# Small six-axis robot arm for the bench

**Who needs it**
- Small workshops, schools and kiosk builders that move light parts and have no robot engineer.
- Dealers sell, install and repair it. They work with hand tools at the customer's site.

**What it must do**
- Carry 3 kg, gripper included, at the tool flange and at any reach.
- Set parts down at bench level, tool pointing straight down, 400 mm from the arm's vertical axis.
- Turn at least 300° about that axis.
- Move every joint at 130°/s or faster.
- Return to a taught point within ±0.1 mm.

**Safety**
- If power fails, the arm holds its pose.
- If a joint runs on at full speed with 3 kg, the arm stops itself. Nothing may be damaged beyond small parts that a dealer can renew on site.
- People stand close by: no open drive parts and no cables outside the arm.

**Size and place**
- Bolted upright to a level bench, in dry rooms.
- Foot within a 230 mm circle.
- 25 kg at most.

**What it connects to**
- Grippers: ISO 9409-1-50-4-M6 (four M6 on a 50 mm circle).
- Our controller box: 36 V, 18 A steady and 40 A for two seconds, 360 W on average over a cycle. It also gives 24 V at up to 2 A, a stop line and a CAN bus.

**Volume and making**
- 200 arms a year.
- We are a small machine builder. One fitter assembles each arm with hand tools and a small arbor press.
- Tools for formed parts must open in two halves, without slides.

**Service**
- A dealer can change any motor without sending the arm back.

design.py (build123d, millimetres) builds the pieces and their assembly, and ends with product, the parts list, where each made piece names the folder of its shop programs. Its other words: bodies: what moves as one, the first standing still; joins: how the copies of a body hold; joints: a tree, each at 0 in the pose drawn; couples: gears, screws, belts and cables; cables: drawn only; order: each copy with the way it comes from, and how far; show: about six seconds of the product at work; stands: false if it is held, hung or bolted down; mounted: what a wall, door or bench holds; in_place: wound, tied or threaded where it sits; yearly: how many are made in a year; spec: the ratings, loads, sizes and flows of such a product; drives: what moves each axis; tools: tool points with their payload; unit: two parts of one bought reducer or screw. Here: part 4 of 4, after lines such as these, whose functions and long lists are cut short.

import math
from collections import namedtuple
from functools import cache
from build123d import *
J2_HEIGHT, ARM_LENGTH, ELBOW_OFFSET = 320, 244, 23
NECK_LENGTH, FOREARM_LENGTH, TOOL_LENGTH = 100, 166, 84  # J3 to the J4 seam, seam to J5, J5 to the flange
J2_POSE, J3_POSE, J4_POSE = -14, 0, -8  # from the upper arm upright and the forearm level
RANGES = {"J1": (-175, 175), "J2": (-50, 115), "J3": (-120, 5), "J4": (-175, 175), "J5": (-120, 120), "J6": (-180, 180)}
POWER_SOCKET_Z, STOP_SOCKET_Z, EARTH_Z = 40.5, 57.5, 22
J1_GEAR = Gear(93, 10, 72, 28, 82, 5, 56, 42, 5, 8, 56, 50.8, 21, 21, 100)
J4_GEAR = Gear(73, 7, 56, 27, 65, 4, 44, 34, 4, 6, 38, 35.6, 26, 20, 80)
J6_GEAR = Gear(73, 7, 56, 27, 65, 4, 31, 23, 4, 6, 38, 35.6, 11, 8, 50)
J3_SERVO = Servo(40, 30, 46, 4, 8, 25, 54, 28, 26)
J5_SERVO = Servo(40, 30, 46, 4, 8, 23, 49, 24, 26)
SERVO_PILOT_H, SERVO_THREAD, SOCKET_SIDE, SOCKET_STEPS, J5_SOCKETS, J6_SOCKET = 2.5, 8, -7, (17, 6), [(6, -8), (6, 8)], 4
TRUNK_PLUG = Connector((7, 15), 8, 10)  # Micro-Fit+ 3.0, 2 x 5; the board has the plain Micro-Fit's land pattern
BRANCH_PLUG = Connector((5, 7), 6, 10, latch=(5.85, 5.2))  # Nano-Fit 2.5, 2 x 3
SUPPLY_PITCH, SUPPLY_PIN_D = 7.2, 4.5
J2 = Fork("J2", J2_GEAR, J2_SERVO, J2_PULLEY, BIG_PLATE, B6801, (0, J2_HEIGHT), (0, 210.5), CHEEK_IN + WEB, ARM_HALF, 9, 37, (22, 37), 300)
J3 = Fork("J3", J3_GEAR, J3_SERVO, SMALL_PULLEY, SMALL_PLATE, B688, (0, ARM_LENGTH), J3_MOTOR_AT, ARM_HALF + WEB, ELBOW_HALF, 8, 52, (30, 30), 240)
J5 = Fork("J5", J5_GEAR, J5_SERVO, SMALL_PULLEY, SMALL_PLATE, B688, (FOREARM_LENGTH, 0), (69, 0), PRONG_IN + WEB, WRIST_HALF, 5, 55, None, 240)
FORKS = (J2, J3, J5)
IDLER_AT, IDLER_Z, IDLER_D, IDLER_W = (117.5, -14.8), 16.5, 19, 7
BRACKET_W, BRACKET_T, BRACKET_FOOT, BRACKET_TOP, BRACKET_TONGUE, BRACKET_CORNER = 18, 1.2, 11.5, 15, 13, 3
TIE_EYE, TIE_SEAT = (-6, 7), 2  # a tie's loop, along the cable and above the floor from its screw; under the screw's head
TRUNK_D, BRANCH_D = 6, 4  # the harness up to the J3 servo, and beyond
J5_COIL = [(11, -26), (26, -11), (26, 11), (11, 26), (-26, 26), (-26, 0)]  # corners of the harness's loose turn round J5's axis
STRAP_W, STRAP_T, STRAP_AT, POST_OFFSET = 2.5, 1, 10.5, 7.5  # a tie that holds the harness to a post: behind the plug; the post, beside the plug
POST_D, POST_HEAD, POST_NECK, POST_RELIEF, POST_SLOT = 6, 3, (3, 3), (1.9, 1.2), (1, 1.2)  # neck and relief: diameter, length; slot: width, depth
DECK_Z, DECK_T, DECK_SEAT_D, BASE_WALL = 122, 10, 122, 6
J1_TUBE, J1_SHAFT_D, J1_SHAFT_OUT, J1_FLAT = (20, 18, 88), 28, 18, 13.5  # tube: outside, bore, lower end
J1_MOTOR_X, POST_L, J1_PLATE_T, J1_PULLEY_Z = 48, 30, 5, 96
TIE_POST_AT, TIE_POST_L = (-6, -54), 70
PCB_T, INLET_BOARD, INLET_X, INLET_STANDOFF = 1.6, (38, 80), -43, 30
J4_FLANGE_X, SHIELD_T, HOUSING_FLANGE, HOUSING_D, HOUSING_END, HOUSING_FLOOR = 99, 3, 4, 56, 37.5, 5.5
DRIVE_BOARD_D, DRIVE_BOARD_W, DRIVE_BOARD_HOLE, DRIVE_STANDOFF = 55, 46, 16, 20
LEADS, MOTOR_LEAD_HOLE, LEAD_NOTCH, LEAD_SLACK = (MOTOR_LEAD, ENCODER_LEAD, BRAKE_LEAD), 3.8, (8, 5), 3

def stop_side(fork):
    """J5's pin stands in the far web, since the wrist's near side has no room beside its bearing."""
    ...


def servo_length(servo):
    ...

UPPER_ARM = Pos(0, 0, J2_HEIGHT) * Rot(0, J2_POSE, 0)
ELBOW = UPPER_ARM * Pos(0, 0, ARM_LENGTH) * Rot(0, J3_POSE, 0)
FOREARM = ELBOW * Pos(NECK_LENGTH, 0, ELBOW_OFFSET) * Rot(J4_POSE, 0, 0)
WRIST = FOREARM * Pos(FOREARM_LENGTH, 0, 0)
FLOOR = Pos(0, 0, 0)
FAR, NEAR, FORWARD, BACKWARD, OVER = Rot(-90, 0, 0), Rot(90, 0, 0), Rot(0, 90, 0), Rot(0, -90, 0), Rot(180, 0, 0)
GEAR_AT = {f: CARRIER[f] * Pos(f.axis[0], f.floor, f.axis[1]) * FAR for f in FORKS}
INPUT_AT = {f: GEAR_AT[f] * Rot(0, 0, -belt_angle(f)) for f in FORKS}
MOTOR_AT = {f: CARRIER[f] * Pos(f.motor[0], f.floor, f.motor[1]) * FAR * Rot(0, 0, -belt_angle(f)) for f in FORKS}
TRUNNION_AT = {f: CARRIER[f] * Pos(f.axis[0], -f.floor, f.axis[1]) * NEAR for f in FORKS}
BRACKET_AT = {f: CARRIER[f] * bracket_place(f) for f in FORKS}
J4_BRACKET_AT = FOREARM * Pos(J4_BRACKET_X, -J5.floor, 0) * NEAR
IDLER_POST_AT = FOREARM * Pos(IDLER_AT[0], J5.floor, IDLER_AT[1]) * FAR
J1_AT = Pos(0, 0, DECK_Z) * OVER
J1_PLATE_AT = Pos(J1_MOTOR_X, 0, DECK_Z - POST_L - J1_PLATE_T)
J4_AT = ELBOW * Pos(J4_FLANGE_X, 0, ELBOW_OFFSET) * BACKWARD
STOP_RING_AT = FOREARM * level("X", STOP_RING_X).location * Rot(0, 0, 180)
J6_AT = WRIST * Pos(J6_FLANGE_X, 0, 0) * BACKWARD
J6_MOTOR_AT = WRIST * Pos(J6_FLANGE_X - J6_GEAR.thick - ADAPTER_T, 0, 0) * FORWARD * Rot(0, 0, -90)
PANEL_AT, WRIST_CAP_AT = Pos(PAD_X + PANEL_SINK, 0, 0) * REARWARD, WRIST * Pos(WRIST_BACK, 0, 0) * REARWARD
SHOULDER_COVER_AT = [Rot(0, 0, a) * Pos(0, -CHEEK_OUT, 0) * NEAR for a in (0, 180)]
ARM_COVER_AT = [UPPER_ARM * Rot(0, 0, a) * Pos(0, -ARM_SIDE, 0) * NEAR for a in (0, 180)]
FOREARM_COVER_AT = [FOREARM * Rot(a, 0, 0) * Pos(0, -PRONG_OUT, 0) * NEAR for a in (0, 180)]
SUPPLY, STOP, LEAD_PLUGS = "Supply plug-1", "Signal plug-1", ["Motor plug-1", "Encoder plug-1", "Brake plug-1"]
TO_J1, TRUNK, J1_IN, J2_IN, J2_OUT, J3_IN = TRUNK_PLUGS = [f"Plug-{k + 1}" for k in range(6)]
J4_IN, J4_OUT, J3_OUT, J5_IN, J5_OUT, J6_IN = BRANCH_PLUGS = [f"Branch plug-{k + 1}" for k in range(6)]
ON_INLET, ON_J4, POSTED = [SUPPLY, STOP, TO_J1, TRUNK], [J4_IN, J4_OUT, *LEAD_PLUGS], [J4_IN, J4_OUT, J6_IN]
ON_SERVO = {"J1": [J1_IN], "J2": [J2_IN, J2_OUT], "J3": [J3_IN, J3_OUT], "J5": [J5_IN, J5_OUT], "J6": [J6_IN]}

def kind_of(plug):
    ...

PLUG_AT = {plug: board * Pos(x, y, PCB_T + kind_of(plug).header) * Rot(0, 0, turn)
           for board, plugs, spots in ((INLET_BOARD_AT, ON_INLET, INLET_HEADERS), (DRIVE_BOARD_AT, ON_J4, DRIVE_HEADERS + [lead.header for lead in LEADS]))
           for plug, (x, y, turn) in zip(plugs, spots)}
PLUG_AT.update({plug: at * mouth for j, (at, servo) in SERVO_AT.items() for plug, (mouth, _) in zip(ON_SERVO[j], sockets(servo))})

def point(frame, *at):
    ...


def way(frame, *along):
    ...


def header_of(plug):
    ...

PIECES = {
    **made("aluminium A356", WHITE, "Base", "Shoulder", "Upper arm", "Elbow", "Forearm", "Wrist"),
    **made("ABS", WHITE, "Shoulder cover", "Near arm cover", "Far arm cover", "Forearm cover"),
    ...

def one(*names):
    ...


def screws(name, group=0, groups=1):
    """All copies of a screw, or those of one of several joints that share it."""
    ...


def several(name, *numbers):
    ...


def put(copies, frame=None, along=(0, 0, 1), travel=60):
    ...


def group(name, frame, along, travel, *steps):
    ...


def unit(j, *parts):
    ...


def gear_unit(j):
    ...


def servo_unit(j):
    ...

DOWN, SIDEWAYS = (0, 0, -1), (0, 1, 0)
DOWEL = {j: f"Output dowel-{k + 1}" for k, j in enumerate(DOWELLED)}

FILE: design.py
def fork_lists(fork, carrier, carried, link):
    """Bodies, joins, joints, couples and steps of assembly of a belt-driven fork."""
    j, k, at, near, turning, motor = fork.joint, FORKS.index(fork), GEAR_AT[fork], TRUNNION_AT[fork], INPUT_AT[fork], MOTOR_AT[fork]
    if fork is J2:
        inner, outer = several("J2 input bearing inner ring", 0, 1), several("J2 input bearing outer ring", 0, 1)
        key, plate, pulleys, keys, grubs = "J2 key-1", "Big motor plate-1", one("J2 input pulley", "J2 motor pulley"), one("J2 pulley key", "J2 motor key"), screws("J2 set screw")
        motor_screws, plate_screws, strap, buffers = screws("J2 motor screw"), screws("J2 plate screw"), "Trunk tie-1", several("J2 buffer", 0, 1)
    else:
        pair = (2 * k - 2, 2 * k - 1)
        inner, outer = several("Input bearing inner ring", *pair), several("Input bearing outer ring", *pair)
        key, plate, pulleys, keys, grubs = f"Key-{k}", f"Small motor plate-{k}", [f"Input pulley-{k}", f"Pulley-{k}"], several("Pulley key", *pair), several("Set screw", *pair)
        motor_screws, plate_screws, strap, buffers = screws("Motor screw", k - 1, 2), screws("Plate screw", k - 1, 2), f"Branch tie-{k}", several(f"{j} buffer", 0, 1)
    reducer, flexspline, cam, shaft, cap, o_ring, belt, rotor, drive, stop = unit(j, "reducer", "flexspline", "wave generator", "input shaft", "input cap", "O-ring", "belt", "rotor", "encoder and drive", "stop pin")
    trunnion, sleeve, bracket, support_in, support_out = (f"{name}-{k + 1}" for name in ("Trunnion", "Cable sleeve", "Cable bracket", "Support bearing inner ring", "Support bearing outer ring"))
    pins, plugs = [DOWEL[j]] if j in DOWEL else [], ON_SERVO[j]
    tie = [f"Cable tie-{k + 2}", f"Tie screw-{k + 2}"] if fork.tie else []
    return {
        "bodies": {
            carrier: [reducer, cap, o_ring, outer[1], *servo_unit(j)[:-1], plate, belt, trunnion, sleeve, support_in, bracket, strap, *plugs, stop, *tie,
                      *screws(f"{j} reducer screw"), *motor_screws, *plate_screws, *screws("Trunnion screw", k, 3), *screws("Bracket screw", k, 3)],
            carried: [link, flexspline, outer[0], support_out, *buffers, *pins, *screws(f"{j} output screw")],
            f"{j} input": [shaft, cam, key, *inner, pulleys[0], keys[0], grubs[0]],
            f"{j} rotor": [rotor, pulleys[1], keys[1], grubs[1]]},
        # Each bearing is pressed on one ring only. The cap's bearing is pressed onto the shaft and bedded in the cap with retaining compound; the other inner rings slide on, so the joint comes apart.
        "joins": [*([a, b, "press"] for a, b in ((outer[0], flexspline), (inner[1], shaft), (support_out, link), *((block, link) for block in buffers), *((pin, link) for pin in pins),
                                                 (stop, f"{carrier.capitalize()}-1"), *((plug, drive) for plug in plugs))), [outer[1], cap, "glue"], [sleeve, trunnion, "snap"], [strap, bracket, "tie"]],
        "joints": [{"name": f"{j} {name}", "type": "hinge", "on": carrier, "moves": f"{j} {name}", "at": point(frame, 0, 0, 0), "axis": way(frame, 0, 0, 1)} for name, frame in (("input", at), ("rotor", motor))],
        "couples": [{"follows": f"{j} input", "drive": j, "ratio": -fork.gear.ratio, "between": [cam, flexspline], "unit": True},
                    {"follows": f"{j} rotor", "drive": f"{j} input", "between": pulleys[::-1], "belt": belt}],
        "hub": [*(put([pin], at, travel=30) for pin in pins), put([support_in, support_out], near, travel=20), put(buffers, at if stop_side(fork) > 0 else near, travel=20)],
        "gearing": [
            put([stop], at if stop_side(fork) > 0 else near, travel=50),
            *group(f"{j} gear", at, (0, 0, 1), 70, put(gear_unit(j)), put([inner[0], outer[0]], at, DOWN, 15)),
            put(screws(f"{j} output screw"), near, travel=110),
            *group(f"{j} cap", at, (0, 0, 1), 70, put([shaft]), put([inner[1], outer[1]], at, travel=25), put([cap], at, travel=30), put([key, keys[0]], turning, SIDEWAYS, 50), put([o_ring], at, DOWN, 45)),
            put(screws(f"{j} reducer screw"), at), put(pulleys[:1], at, travel=25), put(grubs[:1], turning, SIDEWAYS, 20),
            *group(f"{j} servo", at, (0, 0, 1), 150, put(servo_unit(j)), put(keys[1:], motor, SIDEWAYS, 30), put([plate], at, travel=40), put(motor_screws, at, travel=30),
                   put(pulleys[1:], at, travel=25), put(grubs[1:], motor, SIDEWAYS, 20)),
            put(plate_screws, at), {"put": [belt], "in_place": "wound"}],
        "wiring": [
            *group(f"{j} trunnion", near, (0, 0, 1), 50, put([trunnion]), put([sleeve], near, travel=30)), put(screws("Trunnion screw", k, 3), near, travel=50),
            *(put([copy], near, travel=40) for copy in tie),
            *([put(plugs, near, travel=60)] if fork is J5 else [{"put": [p], "path": [way(motor, 7, 0, 0), way(near, 0, 0, 50)]} for p in plugs]),
            put([bracket], near, travel=40), put(screws("Bracket screw", k, 3), near, travel=40), {"put": [strap], "in_place": "tied"}]}


def cable(d, finish, *legs):
    """Legs are (body, corner, ...); each corner is rounded to a little over three diameters."""
    corners, through = [(body, Vector(p)) for body, *points in legs for p in points], []
    for k, (body, p) in enumerate(corners):
        come = (p - corners[k - 1][1] if k else corners[1][1] - p).normalized()
        go = (corners[k + 1][1] - p).normalized() if k < len(corners) - 1 else come
        half, radius = math.radians(come.get_angle(go)) / 2, 3.04 * d
        reach, bow = radius * math.tan(half), radius / math.cos(half) - radius
        for at, along in [(p - come * reach, come), (p + (go - come).normalized() * bow, come + go), (p + go * reach, go)] if half > 0.1 else [(p, come + go)]:
            if not through or (at - Vector(through[-1][1])).length > min(2, d):
                through.append([body, [round(v, 2) for v in at], [round(v, 4) for v in along.normalized()]])
    return {"d": d, "finish": finish, "through": through}


def plug_end(plug, out=0, aside=0):
    return point(PLUG_AT[plug], 0, aside, kind_of(plug).out + out)


def along_post(plug):
    """Out of the plug, over to its post and through the tie."""
    beside = (POST_D + BRANCH_D) / 2 - POST_OFFSET
    return [point(PLUG_AT[plug], x, 0, BRANCH_PLUG.out + z) for x, z in ((-1, 0), (-1, 2.2), (beside, STRAP_AT - 2), (beside, STRAP_AT + STRAP_W + POST_HEAD + 1))]


def within(frame, *corners):
    return [point(frame, *corner) for corner in corners]


def on_bracket(fork, d):
    return within(BRACKET_AT[fork], (0, 0, BRACKET_TOP + d / 2), (BRACKET_TONGUE, 0, BRACKET_TOP + d / 2))


def to_trunnion(fork, d):
    """Along the bracket's tongue, round the corner and into the sleeve."""
    return *on_bracket(fork, d), point(TRUNNION_AT[fork], 0, 0, BRACKET_TOP + d / 2), point(TRUNNION_AT[fork], 0, 0, -4)


def lead_wires(plug, lead):
    """Up through the notch in the board's rim, over in a loop that lets the plug be drawn, and down into the plug."""
    (count, d, pitch), board = lead.wires, HOUSING_END + DRIVE_STANDOFF
    across = (Vector(lead.header[:2]) - Vector(lead.rim)).normalized().rotate(Axis.Z, -90)
    for k in (n - (count - 1) / 2 for n in range(count)):
        start, rim = (Vector(spot) + across * k * (d + 0.1) for spot in (lead.start, lead.rim))
        free, end = max(lead.z, HOUSING_END), board + PCB_T + kind_of(plug).header + kind_of(plug).out
        loop = LEAD_SLACK + math.dist(point(J4_AT, rim.X, rim.Y, end), plug_end(plug, 0, k * pitch)) / 2
        rise = within(J4_AT, (start.X, start.Y, lead.z), (start.X, start.Y, free + 2), (rim.X, rim.Y, board - 1.5), (rim.X, rim.Y, end + loop))
        yield cable(d, f"{lead.colour} plastic", ("elbow", *rise, plug_end(plug, loop, k * pitch), plug_end(plug, 0, k * pitch)))


def over_motor(fork, plug):
    """Up beside the motor through its tie, over the motor and down into the plug."""
    z, along = SOCKET_STEPS[0] - servo_length(fork.servo), fork.servo.square / 2 + TRUNK_PLUG.out + 20
    return point(MOTOR_AT[fork], along, fork.tie[1], z), point(MOTOR_AT[fork], along, SOCKET_SIDE, z), plug_end(plug)


LISTS = {fork.joint: fork_lists(fork, *rest) for fork, *rest in ((J2, "shoulder", "upper arm", "Upper arm-1"), (J3, "upper arm", "elbow", "Elbow-1"), (J5, "forearm", "wrist", "Wrist-1"))}
J4_INNER, J4_OUTER = several("J4 rotor bearing inner ring", 0, 1), several("J4 rotor bearing outer ring", 0, 1)
TIE_Z, BRANCH_BEND, COIL_Z = DECK_Z - TIE_POST_L - TIE_EYE[1], 12.2, BRACKET_TOP + BRANCH_D / 2
SPACERS, STANDOFFS, J4_KEYS, BUFFERS = several("J4 board spacer", 0, 1, 2), several("Inlet standoff", 0, 1, 2), several("J4 key", 0, 1), several("J1 buffer", 0, 1)
POSTS, POST_TIES, J4_TIE, J4_BUFFERS = one("J4 tie post-1", "J4 tie post-2", "J6 tie post"), several("Post tie", 0, 1, 2), "Branch tie-3", several("J4 buffer", 0, 1)
BODIES = {
    "base": one("Base"),
    "shoulder": [*one("Shoulder", "J1 hub", "J1 flexspline", "J1 hub dowel", "Hub stop pin", "J1 stop slider", "J1 cable tube", DOWEL["J1"]), *BUFFERS, *several("Shoulder cover", 0, 1),
                 *screws("J1 output screw"), *screws("J1 hub screw"), *screws("Shoulder cover screw")],
    "upper arm": [*one("Near arm cover", "Far arm cover"), *screws("Arm cover screw")],
    "elbow": [*unit("J4", "reducer", "end shield", "O-ring", "motor housing", "stator", "brake", "encoder head", "drive board", "seal", "stop pin"), *J4_OUTER, *SPACERS, *ON_J4, *map(header_of, ON_J4),
              *POSTS[:2], *POST_TIES[:2], *screws("J4 reducer screw"), *screws("J4 brake screw"), *screws("J4 encoder screw"), *screws("J4 board screw")],
    "forearm": [*one("Forearm", "J4 flexspline", "J4 shaft seal", "J4 cable tube", DOWEL["J4"], "Blanking plug", "Idler post", "Idler inner ring", "Idler screw", J4_TIE), *several("Forearm cover", 0, 1),
                *unit("J4", "stop ring", "stop slider", "stop dowel", "cable bracket"), *J4_BUFFERS, *screws("J4 stop ring screw"), *screws("J4 bracket screw"), *screws("J4 output screw"), *screws("Forearm cover screw")],
    "wrist": [*one("Wrist ring", "Wrist cap"), *unit("J6", "reducer", "motor adapter", "motor", "encoder and drive"), J6_IN, POSTS[2], POST_TIES[2],
              *screws("J6 reducer screw"), *screws("J6 motor screw"), *screws("Wrist cap screw")],
    "flange": [*one("Tool flange", "J6 flexspline", "J6 sealing cap", DOWEL["J6"]), *screws("J6 output screw")],
    "J1 input": one("J1 wave generator", "J1 input pulley", "J1 set screw-1"),
    "J1 rotor": one("J1 rotor", "J1 motor pulley", "J1 key", "J1 set screw-2"),
    "J4 rotor": [*unit("J4", "rotor shaft", "rotor", "wave generator", "circlip", "brake disc", "encoder ring"), *J4_KEYS, *J4_INNER],
    "J5 idler": one("Idler roller", "Idler outer ring"),
    "J6 rotor": unit("J6", "rotor", "wave generator", "key", "end screw"),
}
for lists in LISTS.values():
    for body, copies in lists["bodies"].items():
        BODIES.setdefault(body, []).extend(copies)

AXES = [("J1", "base", "shoulder", point(J1_AT, 0, 0, -J1_GEAR.reach), [0, 0, 1], 0), ("J2", "shoulder", "upper arm", point(UPPER_ARM, 0, 0, 0), [0, 1, 0], J2_POSE),
        ("J3", "upper arm", "elbow", point(ELBOW, 0, 0, 0), [0, 1, 0], J3_POSE), ("J4", "elbow", "forearm", point(FOREARM, 0, 0, 0), way(FOREARM, 1, 0, 0), J4_POSE),
        ("J5", "forearm", "wrist", point(WRIST, 0, 0, 0), way(WRIST, 0, 1, 0), 0), ("J6", "wrist", "flange", point(J6_AT, 0, 0, -J6_GEAR.reach), way(WRIST, 1, 0, 0), 0)]
FAST = [("J1 input", "base", Pos(0, 0, J1_PULLEY_Z)), ("J1 rotor", "base", J1_PLATE_AT), ("J4 rotor", "elbow", J4_AT * OVER), ("J5 idler", "forearm", IDLER_POST_AT * Pos(0, 0, IDLER_Z)), ("J6 rotor", "wrist", J6_MOTOR_AT)]
# N m rated, N m peak, degrees a second. Torques are the lesser of the reducer's rating and the motor's through the gearing (75 %, a belt 97 %); J4's peak is that of its board's 2.5 A.
RATINGS = {"J1": (23, 69, 176), "J2": (52, 113, 176), "J3": (23.5, 53, 148), "J4": (7.6, 13, 237), "J5": (5.4, 16, 237), "J6": (3.5, 10.5, 400)}
AFTER = {"J2": {"after": {"J3": RANGES["J3"][0] - J3_POSE}}}  # with the forearm hanging, the wrist would meet the bench before J2 reaches its end
PAYLOAD = 3

product = {
    "name": "Six-axis desktop robot arm, 3 kg",
    "yearly": 200,
    "pieces": PIECES,
    "bodies": BODIES,
    "joins": [
        *(join for lists in LISTS.values() for join in lists["joins"]),
        *([*one(a, b), "press"] for a, b in (
            ("Base stop pin", "Base"), ("Hub stop pin", "J1 stop slider"), ("J1 hub dowel", "J1 hub"), ("J1 seal", "Base"), ("Idler outer ring", "Idler roller"),
            (DOWEL["J1"], "J1 hub"), (DOWEL["J4"], "Forearm"), (DOWEL["J6"], "Tool flange"), ("J4 shaft seal", "J4 flexspline"), ("J4 stop pin", "J4 reducer"), ("J4 stop dowel", "J4 stop ring"), ("J6 sealing cap", "J6 flexspline"),
            (J4_OUTER[0], "J4 end shield"), (J4_OUTER[1], "J4 motor housing"), (J1_IN, "J1 encoder and drive"), (J6_IN, "J6 encoder and drive"), *((plug, header_of(plug)) for plug in ON_INLET + ON_J4))),
        ["J1 cable tube-1", "J1 hub-1", "snap"], ["J4 cable tube-1", "Forearm-1", "snap"], ["Blanking plug-1", "Forearm-1", "snap"],
        ["J4 stator-1", "J4 motor housing-1", "glue"], ["J4 rotor-1", "J4 rotor shaft-1", "glue"], ["J4 encoder ring-1", "J4 rotor shaft-1", "glue"],
        *([header_of(plug), board, "solder"] for board, plugs in (("Inlet board-1", ON_INLET), ("J4 drive board-1", ON_J4)) for plug in plugs),
        *([tie, post, "tie"] for tie, post in zip(POST_TIES, POSTS)), [J4_TIE, "J4 cable bracket-1", "tie"]],
    # The ranges are the controller's, which keeps to a quarter of full speed until new zeros have been proved. J1 to J5 run into their buffers within a degree beyond; J6 carries no cable and has no stop.
    # Zeros: J2, J3 and J5 by a 4 mm pin under the near covers; J1, J4 and J6 by the marks across their seams.
    "joints": [
        *({"name": j, "type": "hinge", "on": on, "moves": moves, "at": at, "axis": axis, "range": [end - pose for end in RANGES[j]], **AFTER.get(j, {})} for j, on, moves, at, axis, pose in AXES),
        *({"name": name, "type": "hinge", "on": on, "moves": name, "at": point(frame, 0, 0, 0), "axis": way(frame, 0, 0, 1)} for name, on, frame in FAST),
        *(joint for lists in LISTS.values() for joint in lists["joints"])],
    "couples": [
        *({"follows": body, "drive": j, "ratio": -gear.ratio, "between": unit(j, "wave generator", "flexspline"), "unit": True} for j, body, gear in (("J1", "J1 input", J1_GEAR), ("J4", "J4 rotor", J4_GEAR), ("J6", "J6 rotor", J6_GEAR))),
        {"follows": "J1 rotor", "drive": "J1 input", "between": one("J1 motor pulley", "J1 input pulley"), "belt": "J1 belt-1"},
        *(couple for lists in LISTS.values() for couple in lists["couples"]),
        {"follows": "J5 idler", "drive": "J5 input", "between": one("Idler roller", "Input pulley-2"), "belt": "J5 belt-1", "crossed": True}],
    "drives": [{"joint": j, "by": unit(j, "motor", "stator", "rotor"), "rated": rated, "peak": peak, "speed": speed, "brake": f"{j} brake" in PIECES} for j, (rated, peak, speed) in RATINGS.items()],
    "tools": [{"on": "Tool flange-1", "at": point(WRIST, TOOL_LENGTH, 0, 0), "payload_kg": PAYLOAD}],

    # The controller's box is left out. It has the mains fuse, the stop button's safety relay with its reset key, two force-guided DC contactors that this relay monitors,
    #   and, on the arm's side of them, the soft start and the braking resistor, which holds the rail under 42 V.
    # 36 V, 18 A and 40 A for two seconds: power socket (two contacts a pole), red and black leads, inlet board with its 20 A fuse, J1 to J3; behind that, a 7.5 A fuse, J4 to J6.
    #   A short draws twice the main fuse's rating and opens it; the drives' peak is over once they are up to speed, in 0.15 s. The steady 18 A open the small fuse within a second.
    # 24 V, limited to 2 A, for the brakes and the drives' logic; their own 0 V; the stop line; CAN: stop socket, grey lead, inlet board, all six drives. J6 ends the bus.
    #   In the box, the 24 V, the stop line and the bus are isolated from the 36 V. The two 0 V meet on the inlet board only, so no motor current returns through the grey lead.
    # Stop: the stop line falls, and every drive ramps down into the resistor and closes its brake. After 0.4 s the contactors cut both rails, whatever the drives do.
    #   With no power the spring brakes hold J2 to J5. J1 and J6 have none: J1 bears no weight and runs into its buffers, J6 only lets an offset load hang.
    # Brake release: a hold-to-run key on the box feeds the 24 V alone, and the drive that is chosen opens its brake; the 36 V stays cut.
    # Amperes, rated and at peak torque and full speed, with motor and drive at 85 %: J1 3.3 and 9.5, J2 6.5 and 15.6, J3 3.3 and 6.1, J4 1.6 and 2.3, J5 1.6 and 3, J6 1 and 3.2.
    #   Trunk, from the inlet board to J1 and to J2, J3, on 13 A contacts and 0.75 mm2 cores: two for 36 V (9.8 A, 21.7 A peak), three for 0 V, and one from the 7.5 A fuse, which J2 and J3 only pass on.
    #   Branch, from J3 to J4, J5, J6, fed by that core alone: 4.2 A on 0.5 mm2 and contacts for a steady 8 A; 8.5 A for two seconds if all three peak at once.
    #   The harness is tied on both sides of J1 to J5, each tie in a closed eye or a neck, and its finished plugs pass every tube and sleeve.
    # Each servo holds its own drive, encoder, stop input and, on J2, J3 and J5, brake output (0.3 A each).
    # The J4 drive board has the bridge (2.5 A peak, orange lead), the brake's switch (0.2 A, white lead) and 3.3 V, 0.15 A, for its controller and the ring encoder (blue lead). No two of these plugs are alike.
    "cables": [
        *(cable(3.4, f"{colour} plastic", ("base", point(PANEL_AT, -y, POWER_SOCKET_Z, -20), (plug_end(SUPPLY)[0], y, POWER_SOCKET_Z), plug_end(SUPPLY, 0, -y)))
          for colour, y in (("red", SUPPLY_PITCH / 2), ("black", -SUPPLY_PITCH / 2))),
        cable(3.4, "grey plastic", ("base", *within(PANEL_AT, (0, STOP_SOCKET_Z, -12), (0, STOP_SOCKET_Z, -18)), (*plug_end(STOP)[:2], STOP_SOCKET_Z), plug_end(STOP))),
        cable(TRUNK_D, "black rubber", ("base", plug_end(TO_J1), (*plug_end(TO_J1)[:2], plug_end(J1_IN)[2]), plug_end(J1_IN, 11), plug_end(J1_IN))),
        cable(TRUNK_D, "black rubber", ("base", plug_end(TRUNK), (*plug_end(TRUNK)[:2], TIE_Z), (plug_end(TRUNK)[0], TIE_POST_AT[1], TIE_Z), (15, TIE_POST_AT[1], TIE_Z), (0, 0, TIE_Z), (0, 0, J1_TUBE[2] - 1)),
              ("shoulder", (0, 0, 145), (0, 0, 168), (J2.tie[1], 0, 168), (J2.tie[1], 0, 205), (J2.tie[1], plug_end(J2_IN)[1], 205), *over_motor(J2, J2_IN))),
        cable(TRUNK_D, "black rubber", ("shoulder", plug_end(J2_OUT), *to_trunnion(J2, TRUNK_D)),
              ("upper arm", point(UPPER_ARM, 0, -30, 0), point(UPPER_ARM, 0, -9, 0), point(MOTOR_AT[J3], -10, J3.tie[1], -J3.floor - 9), point(MOTOR_AT[J3], -10, J3.tie[1], SOCKET_STEPS[0] - servo_length(J3_SERVO)), *over_motor(J3, J3_IN))),
        cable(BRANCH_D, "black rubber", ("upper arm", plug_end(J3_OUT), *to_trunnion(J3, BRANCH_D)),
              ("elbow", *within(ELBOW, (0, -33, 0), (0, -7, 0), (0, -7, -26), (-27, -7, -24), (-27, -7, 6)), *along_post(J4_IN)[::-1])),
        cable(BRANCH_D, "black rubber", ("elbow", *along_post(J4_OUT), *within(ELBOW, (-16, -19, 37), (-16, -3, 11), (14, -3, 20), (30, 0, ELBOW_OFFSET), (44, 0, ELBOW_OFFSET))),
              ("forearm", *within(FOREARM, (22, 0, 0)), *within(J4_BRACKET_AT, *((BRACKET_T + BRANCH_D / 2, 0, z) for z in (-J5.floor, servo_length(J5_SERVO) - 2 * J5.floor + BRANCH_PLUG.out + BRANCH_BEND))),
               plug_end(J5_IN, BRANCH_BEND), plug_end(J5_IN))),
        cable(BRANCH_D, "black rubber", ("forearm", plug_end(J5_OUT), plug_end(J5_OUT, BRANCH_BEND + 1.2), point(BRACKET_AT[J5], -12, 0, COIL_Z), *on_bracket(J5, BRANCH_D),
                                         *within(TRUNNION_AT[J5], *((*corner, COIL_Z) for corner in J5_COIL), (0, 0, COIL_Z), (0, 0, 2))), ("wrist", *along_post(J6_IN)[::-1])),
        *(wire for plug, lead in zip(LEAD_PLUGS, LEADS) for wire in lead_wires(plug, lead))],
    # The J4 drive is plugged and tied on the bench, and its tails are drawn out through J3's bore. For service it comes out once the forearm is off.
    "order": [
        put(one("Base")), put(one("Base stop pin", "J1 seal"), FLOOR),
        *group("J1 gear", J1_AT, (0, 0, 1), 180, put(gear_unit("J1")), put(one("J1 input pulley"), J1_AT, travel=25), put(one("J1 set screw-1"), FLOOR, SIDEWAYS, 20)),
        put(screws("J1 reducer screw"), J1_AT, travel=150),
        *group("J1 hub", FLOOR, (0, 0, 1), 60, put(one("J1 hub")), put([DOWEL["J1"]], J1_AT, travel=15), put(one("J1 hub dowel"), FLOOR, travel=20),
               group("J1 slider", FLOOR, (0, 0, 1), 30, put(one("J1 stop slider")), put(one("Hub stop pin"), J1_AT, travel=20)), put(BUFFERS, FLOOR, travel=20)),
        put(screws("J1 output screw"), FLOOR), put(one("J1 cable tube"), FLOOR, travel=100),
        put(one("Shoulder"), FLOOR), put(screws("J1 hub screw"), J1_AT, travel=190), put(several("J1 post", 0, 1), J1_AT, travel=140),
        *group("J1 servo", J1_AT, (0, 0, 1), 120, put(servo_unit("J1")), put(one("J1 key"), FLOOR, SIDEWAYS, 25), put(one("J1 motor plate"), FLOOR, travel=30), put(screws("J1 motor screw"), FLOOR, travel=30),
               put(one("J1 motor pulley"), FLOOR, travel=25), put(one("J1 set screw-2"), FLOOR, SIDEWAYS, 25), put([J1_IN], FLOOR, (-1, 0, 0), 20)),
        put(several("J1 tensioner", 0, 1), J1_AT, travel=110), put(screws("J1 plate screw"), J1_AT, travel=110),
        {"put": one("J1 belt"), "in_place": "wound"}, put(screws("J1 tension screw"), FLOOR, (-1, 0, 0), 25),
        put([*STANDOFFS, "Tie post-1"], J1_AT, travel=140), put(one("Cable tie"), J1_AT), put(one("Tie screw"), J1_AT),
        *group("inlet", J1_AT, (0, 0, 1), 100, put(one("Inlet board")), put([header_of(plug) for plug in ON_INLET], J1_AT, travel=20)), put(screws("Inlet board screw"), J1_AT, travel=100),
        *group("panel", PANEL_AT, (0, 0, 1), 40, put(one("Panel")), put(one("Power socket", "Stop socket"), PANEL_AT, travel=30), put(one("Power socket nut", "Stop socket nut"), PANEL_AT, DOWN, 30)),
        put(screws("Panel screw") + screws("Earth screw"), PANEL_AT, travel=30), put(ON_INLET, J1_AT, travel=100),
        *group("upper arm", FLOOR, (0, 0, 1), 140, put(one("Upper arm")), LISTS["J2"]["hub"]), *LISTS["J2"]["gearing"], *LISTS["J2"]["wiring"],
        *group("elbow", ELBOW, (1, 0, 0), 140, put(one("Elbow")), LISTS["J3"]["hub"]), *LISTS["J3"]["gearing"],
        *group("J4 drive", J4_AT, DOWN, 110, put(one("J4 motor housing")), put([J4_INNER[1], J4_OUTER[1]], J4_AT, DOWN, 40), put(one("J4 stator"), J4_AT, DOWN, 40),
               group("J4 shaft", J4_AT, DOWN, 60, put(one("J4 rotor shaft")), put(one("J4 rotor"), J4_AT, DOWN, 60)),
               group("J4 shield", J4_AT, DOWN, 45, put(one("J4 end shield")), put([J4_INNER[0], J4_OUTER[0]], J4_AT, travel=15), put(one("J4 O-ring"), J4_AT, DOWN, 10)),
               put(J4_KEYS, J4_AT, SIDEWAYS, 45), put(one("J4 wave generator"), J4_AT, DOWN, 40), {"put": one("J4 circlip"), "in_place": "opened"},
               put(one("J4 reducer", "J4 flexspline"), J4_AT, DOWN, 40), put(one("J4 shaft seal", "J4 stop pin"), J4_AT, DOWN, 40),
               put(one("J4 brake", "J4 brake disc"), J4_AT, travel=25), put(screws("J4 brake screw"), J4_AT, travel=25),
               put(one("J4 encoder ring"), J4_AT, travel=15), put(one("J4 encoder head"), J4_AT, travel=15), put(screws("J4 encoder screw") + SPACERS, J4_AT, travel=30),
               group("J4 board", J4_AT, (0, 0, 1), 20, put(one("J4 drive board")), put([header_of(plug) for plug in ON_J4], J4_AT, travel=15)),
               put(screws("J4 board screw") + POSTS[:2], J4_AT, travel=25), put(ON_J4, J4_AT, travel=35), {"put": POST_TIES[:2], "in_place": "tied"}),
        put(one("J4 seal"), J4_AT, DOWN, 40), put(screws("J4 reducer screw"), J4_AT, DOWN, 55), *LISTS["J3"]["wiring"],
        *group("forearm", J4_AT, DOWN, 50, put(one("J4 stop ring")), put(one("J4 stop dowel", "J4 stop slider"), STOP_RING_AT, travel=20), put(J4_BUFFERS, STOP_RING_AT, travel=20),
               group("dowelled forearm", STOP_RING_AT, (0, 0, 1), 30, put(one("Forearm")), put([DOWEL["J4"]], J4_AT, travel=35)), put(screws("J4 stop ring screw"), STOP_RING_AT, DOWN, 30)),
        put(screws("J4 output screw"), J4_AT, DOWN, 200), put(one("J4 cable tube"), J4_AT, DOWN, 280), put(one("Blanking plug"), J4_AT, DOWN, 130),
        *group("wrist", J4_AT, DOWN, 110, put(one("Wrist")), LISTS["J5"]["hub"], put(one("Wrist cap"), WRIST_CAP_AT, travel=15), put(screws("Wrist cap screw"), WRIST_CAP_AT, travel=25)),
        put(one("Idler post"), IDLER_POST_AT, travel=30), *group("idler", IDLER_POST_AT, (0, 0, 1), 20, put(one("Idler roller")), put(one("Idler inner ring", "Idler outer ring"), IDLER_POST_AT, travel=15)),
        put(one("Idler screw"), IDLER_POST_AT, travel=40),
        *LISTS["J5"]["gearing"],
        *group("J6 drive", J6_AT, DOWN, 110, put(servo_unit("J6")), put(one("J6 key"), J6_MOTOR_AT, SIDEWAYS, 30), put(one("J6 motor adapter"), J6_AT, DOWN, 30), put(screws("J6 motor screw"), J6_AT, DOWN, 30),
               put(gear_unit("J6"), J6_AT, DOWN, 30), put(one("J6 end screw"), J6_AT, DOWN, 40), put(one("J6 sealing cap"), J6_AT, DOWN, 15)),
        put(one("Wrist ring"), J6_AT, DOWN, 40), put(screws("J6 reducer screw"), J6_AT, DOWN, 50),
        *group("tool flange", J6_AT, DOWN, 30, put(one("Tool flange")), put([DOWEL["J6"]], J6_AT, travel=20)), put(screws("J6 output screw"), J6_AT, DOWN, 30),
        put(POSTS[2:], TRUNNION_AT[J5]), put([J6_IN], TRUNNION_AT[J5]), put(one("J4 cable bracket"), J4_BRACKET_AT, travel=30), put(screws("J4 bracket screw"), J4_BRACKET_AT, travel=30),
        {"put": [POST_TIES[2], J4_TIE], "in_place": "tied"}, *LISTS["J5"]["wiring"],
        put(one("Bottom plate"), J1_AT, travel=20), put(screws("Bottom plate screw"), J1_AT, travel=20),
        *(step for names, screw, places in ((several("Shoulder cover", 0, 1), "Shoulder cover screw", SHOULDER_COVER_AT), (one("Near arm cover", "Far arm cover"), "Arm cover screw", ARM_COVER_AT),
                                            (several("Forearm cover", 0, 1), "Forearm cover screw", FOREARM_COVER_AT))
          for k in (0, 1) for step in (put([names[k]], places[k], travel=40), put(screws(screw, k, 2), places[k], travel=40)))],
    "show": [{"move": {"J1": -60, "J2": 54, "J3": 0, "J4": 8, "J5": 50}, "seconds": 1.3}, {"move": {"J1": -60, "J2": 10, "J3": -23, "J4": 8, "J5": 90}, "seconds": 0.9},
             {"move": {"J1": 20, "J2": 0, "J3": -53, "J4": 100, "J5": -60, "J6": 90}, "seconds": 1.3}, {"move": {"J1": 70, "J2": 60, "J3": 0, "J4": 8, "J5": 44, "J6": 180}, "seconds": 1.4},
             {"move": {"J1": 0, "J2": 0, "J3": 0, "J4": 0, "J5": 0, "J6": 0}, "seconds": 1.4}],
    "stands": False,
    "mounted": ["Base-1"],
    "spec": {"grams": 22000, "volts": 36, "watts": 360, "mates": [["Tool flange-1", "PCD 50"]], "loads": [{"on": "Tool flange-1", "newtons": PAYLOAD * 9.81, "way": [0, 0, -1]}]},
}
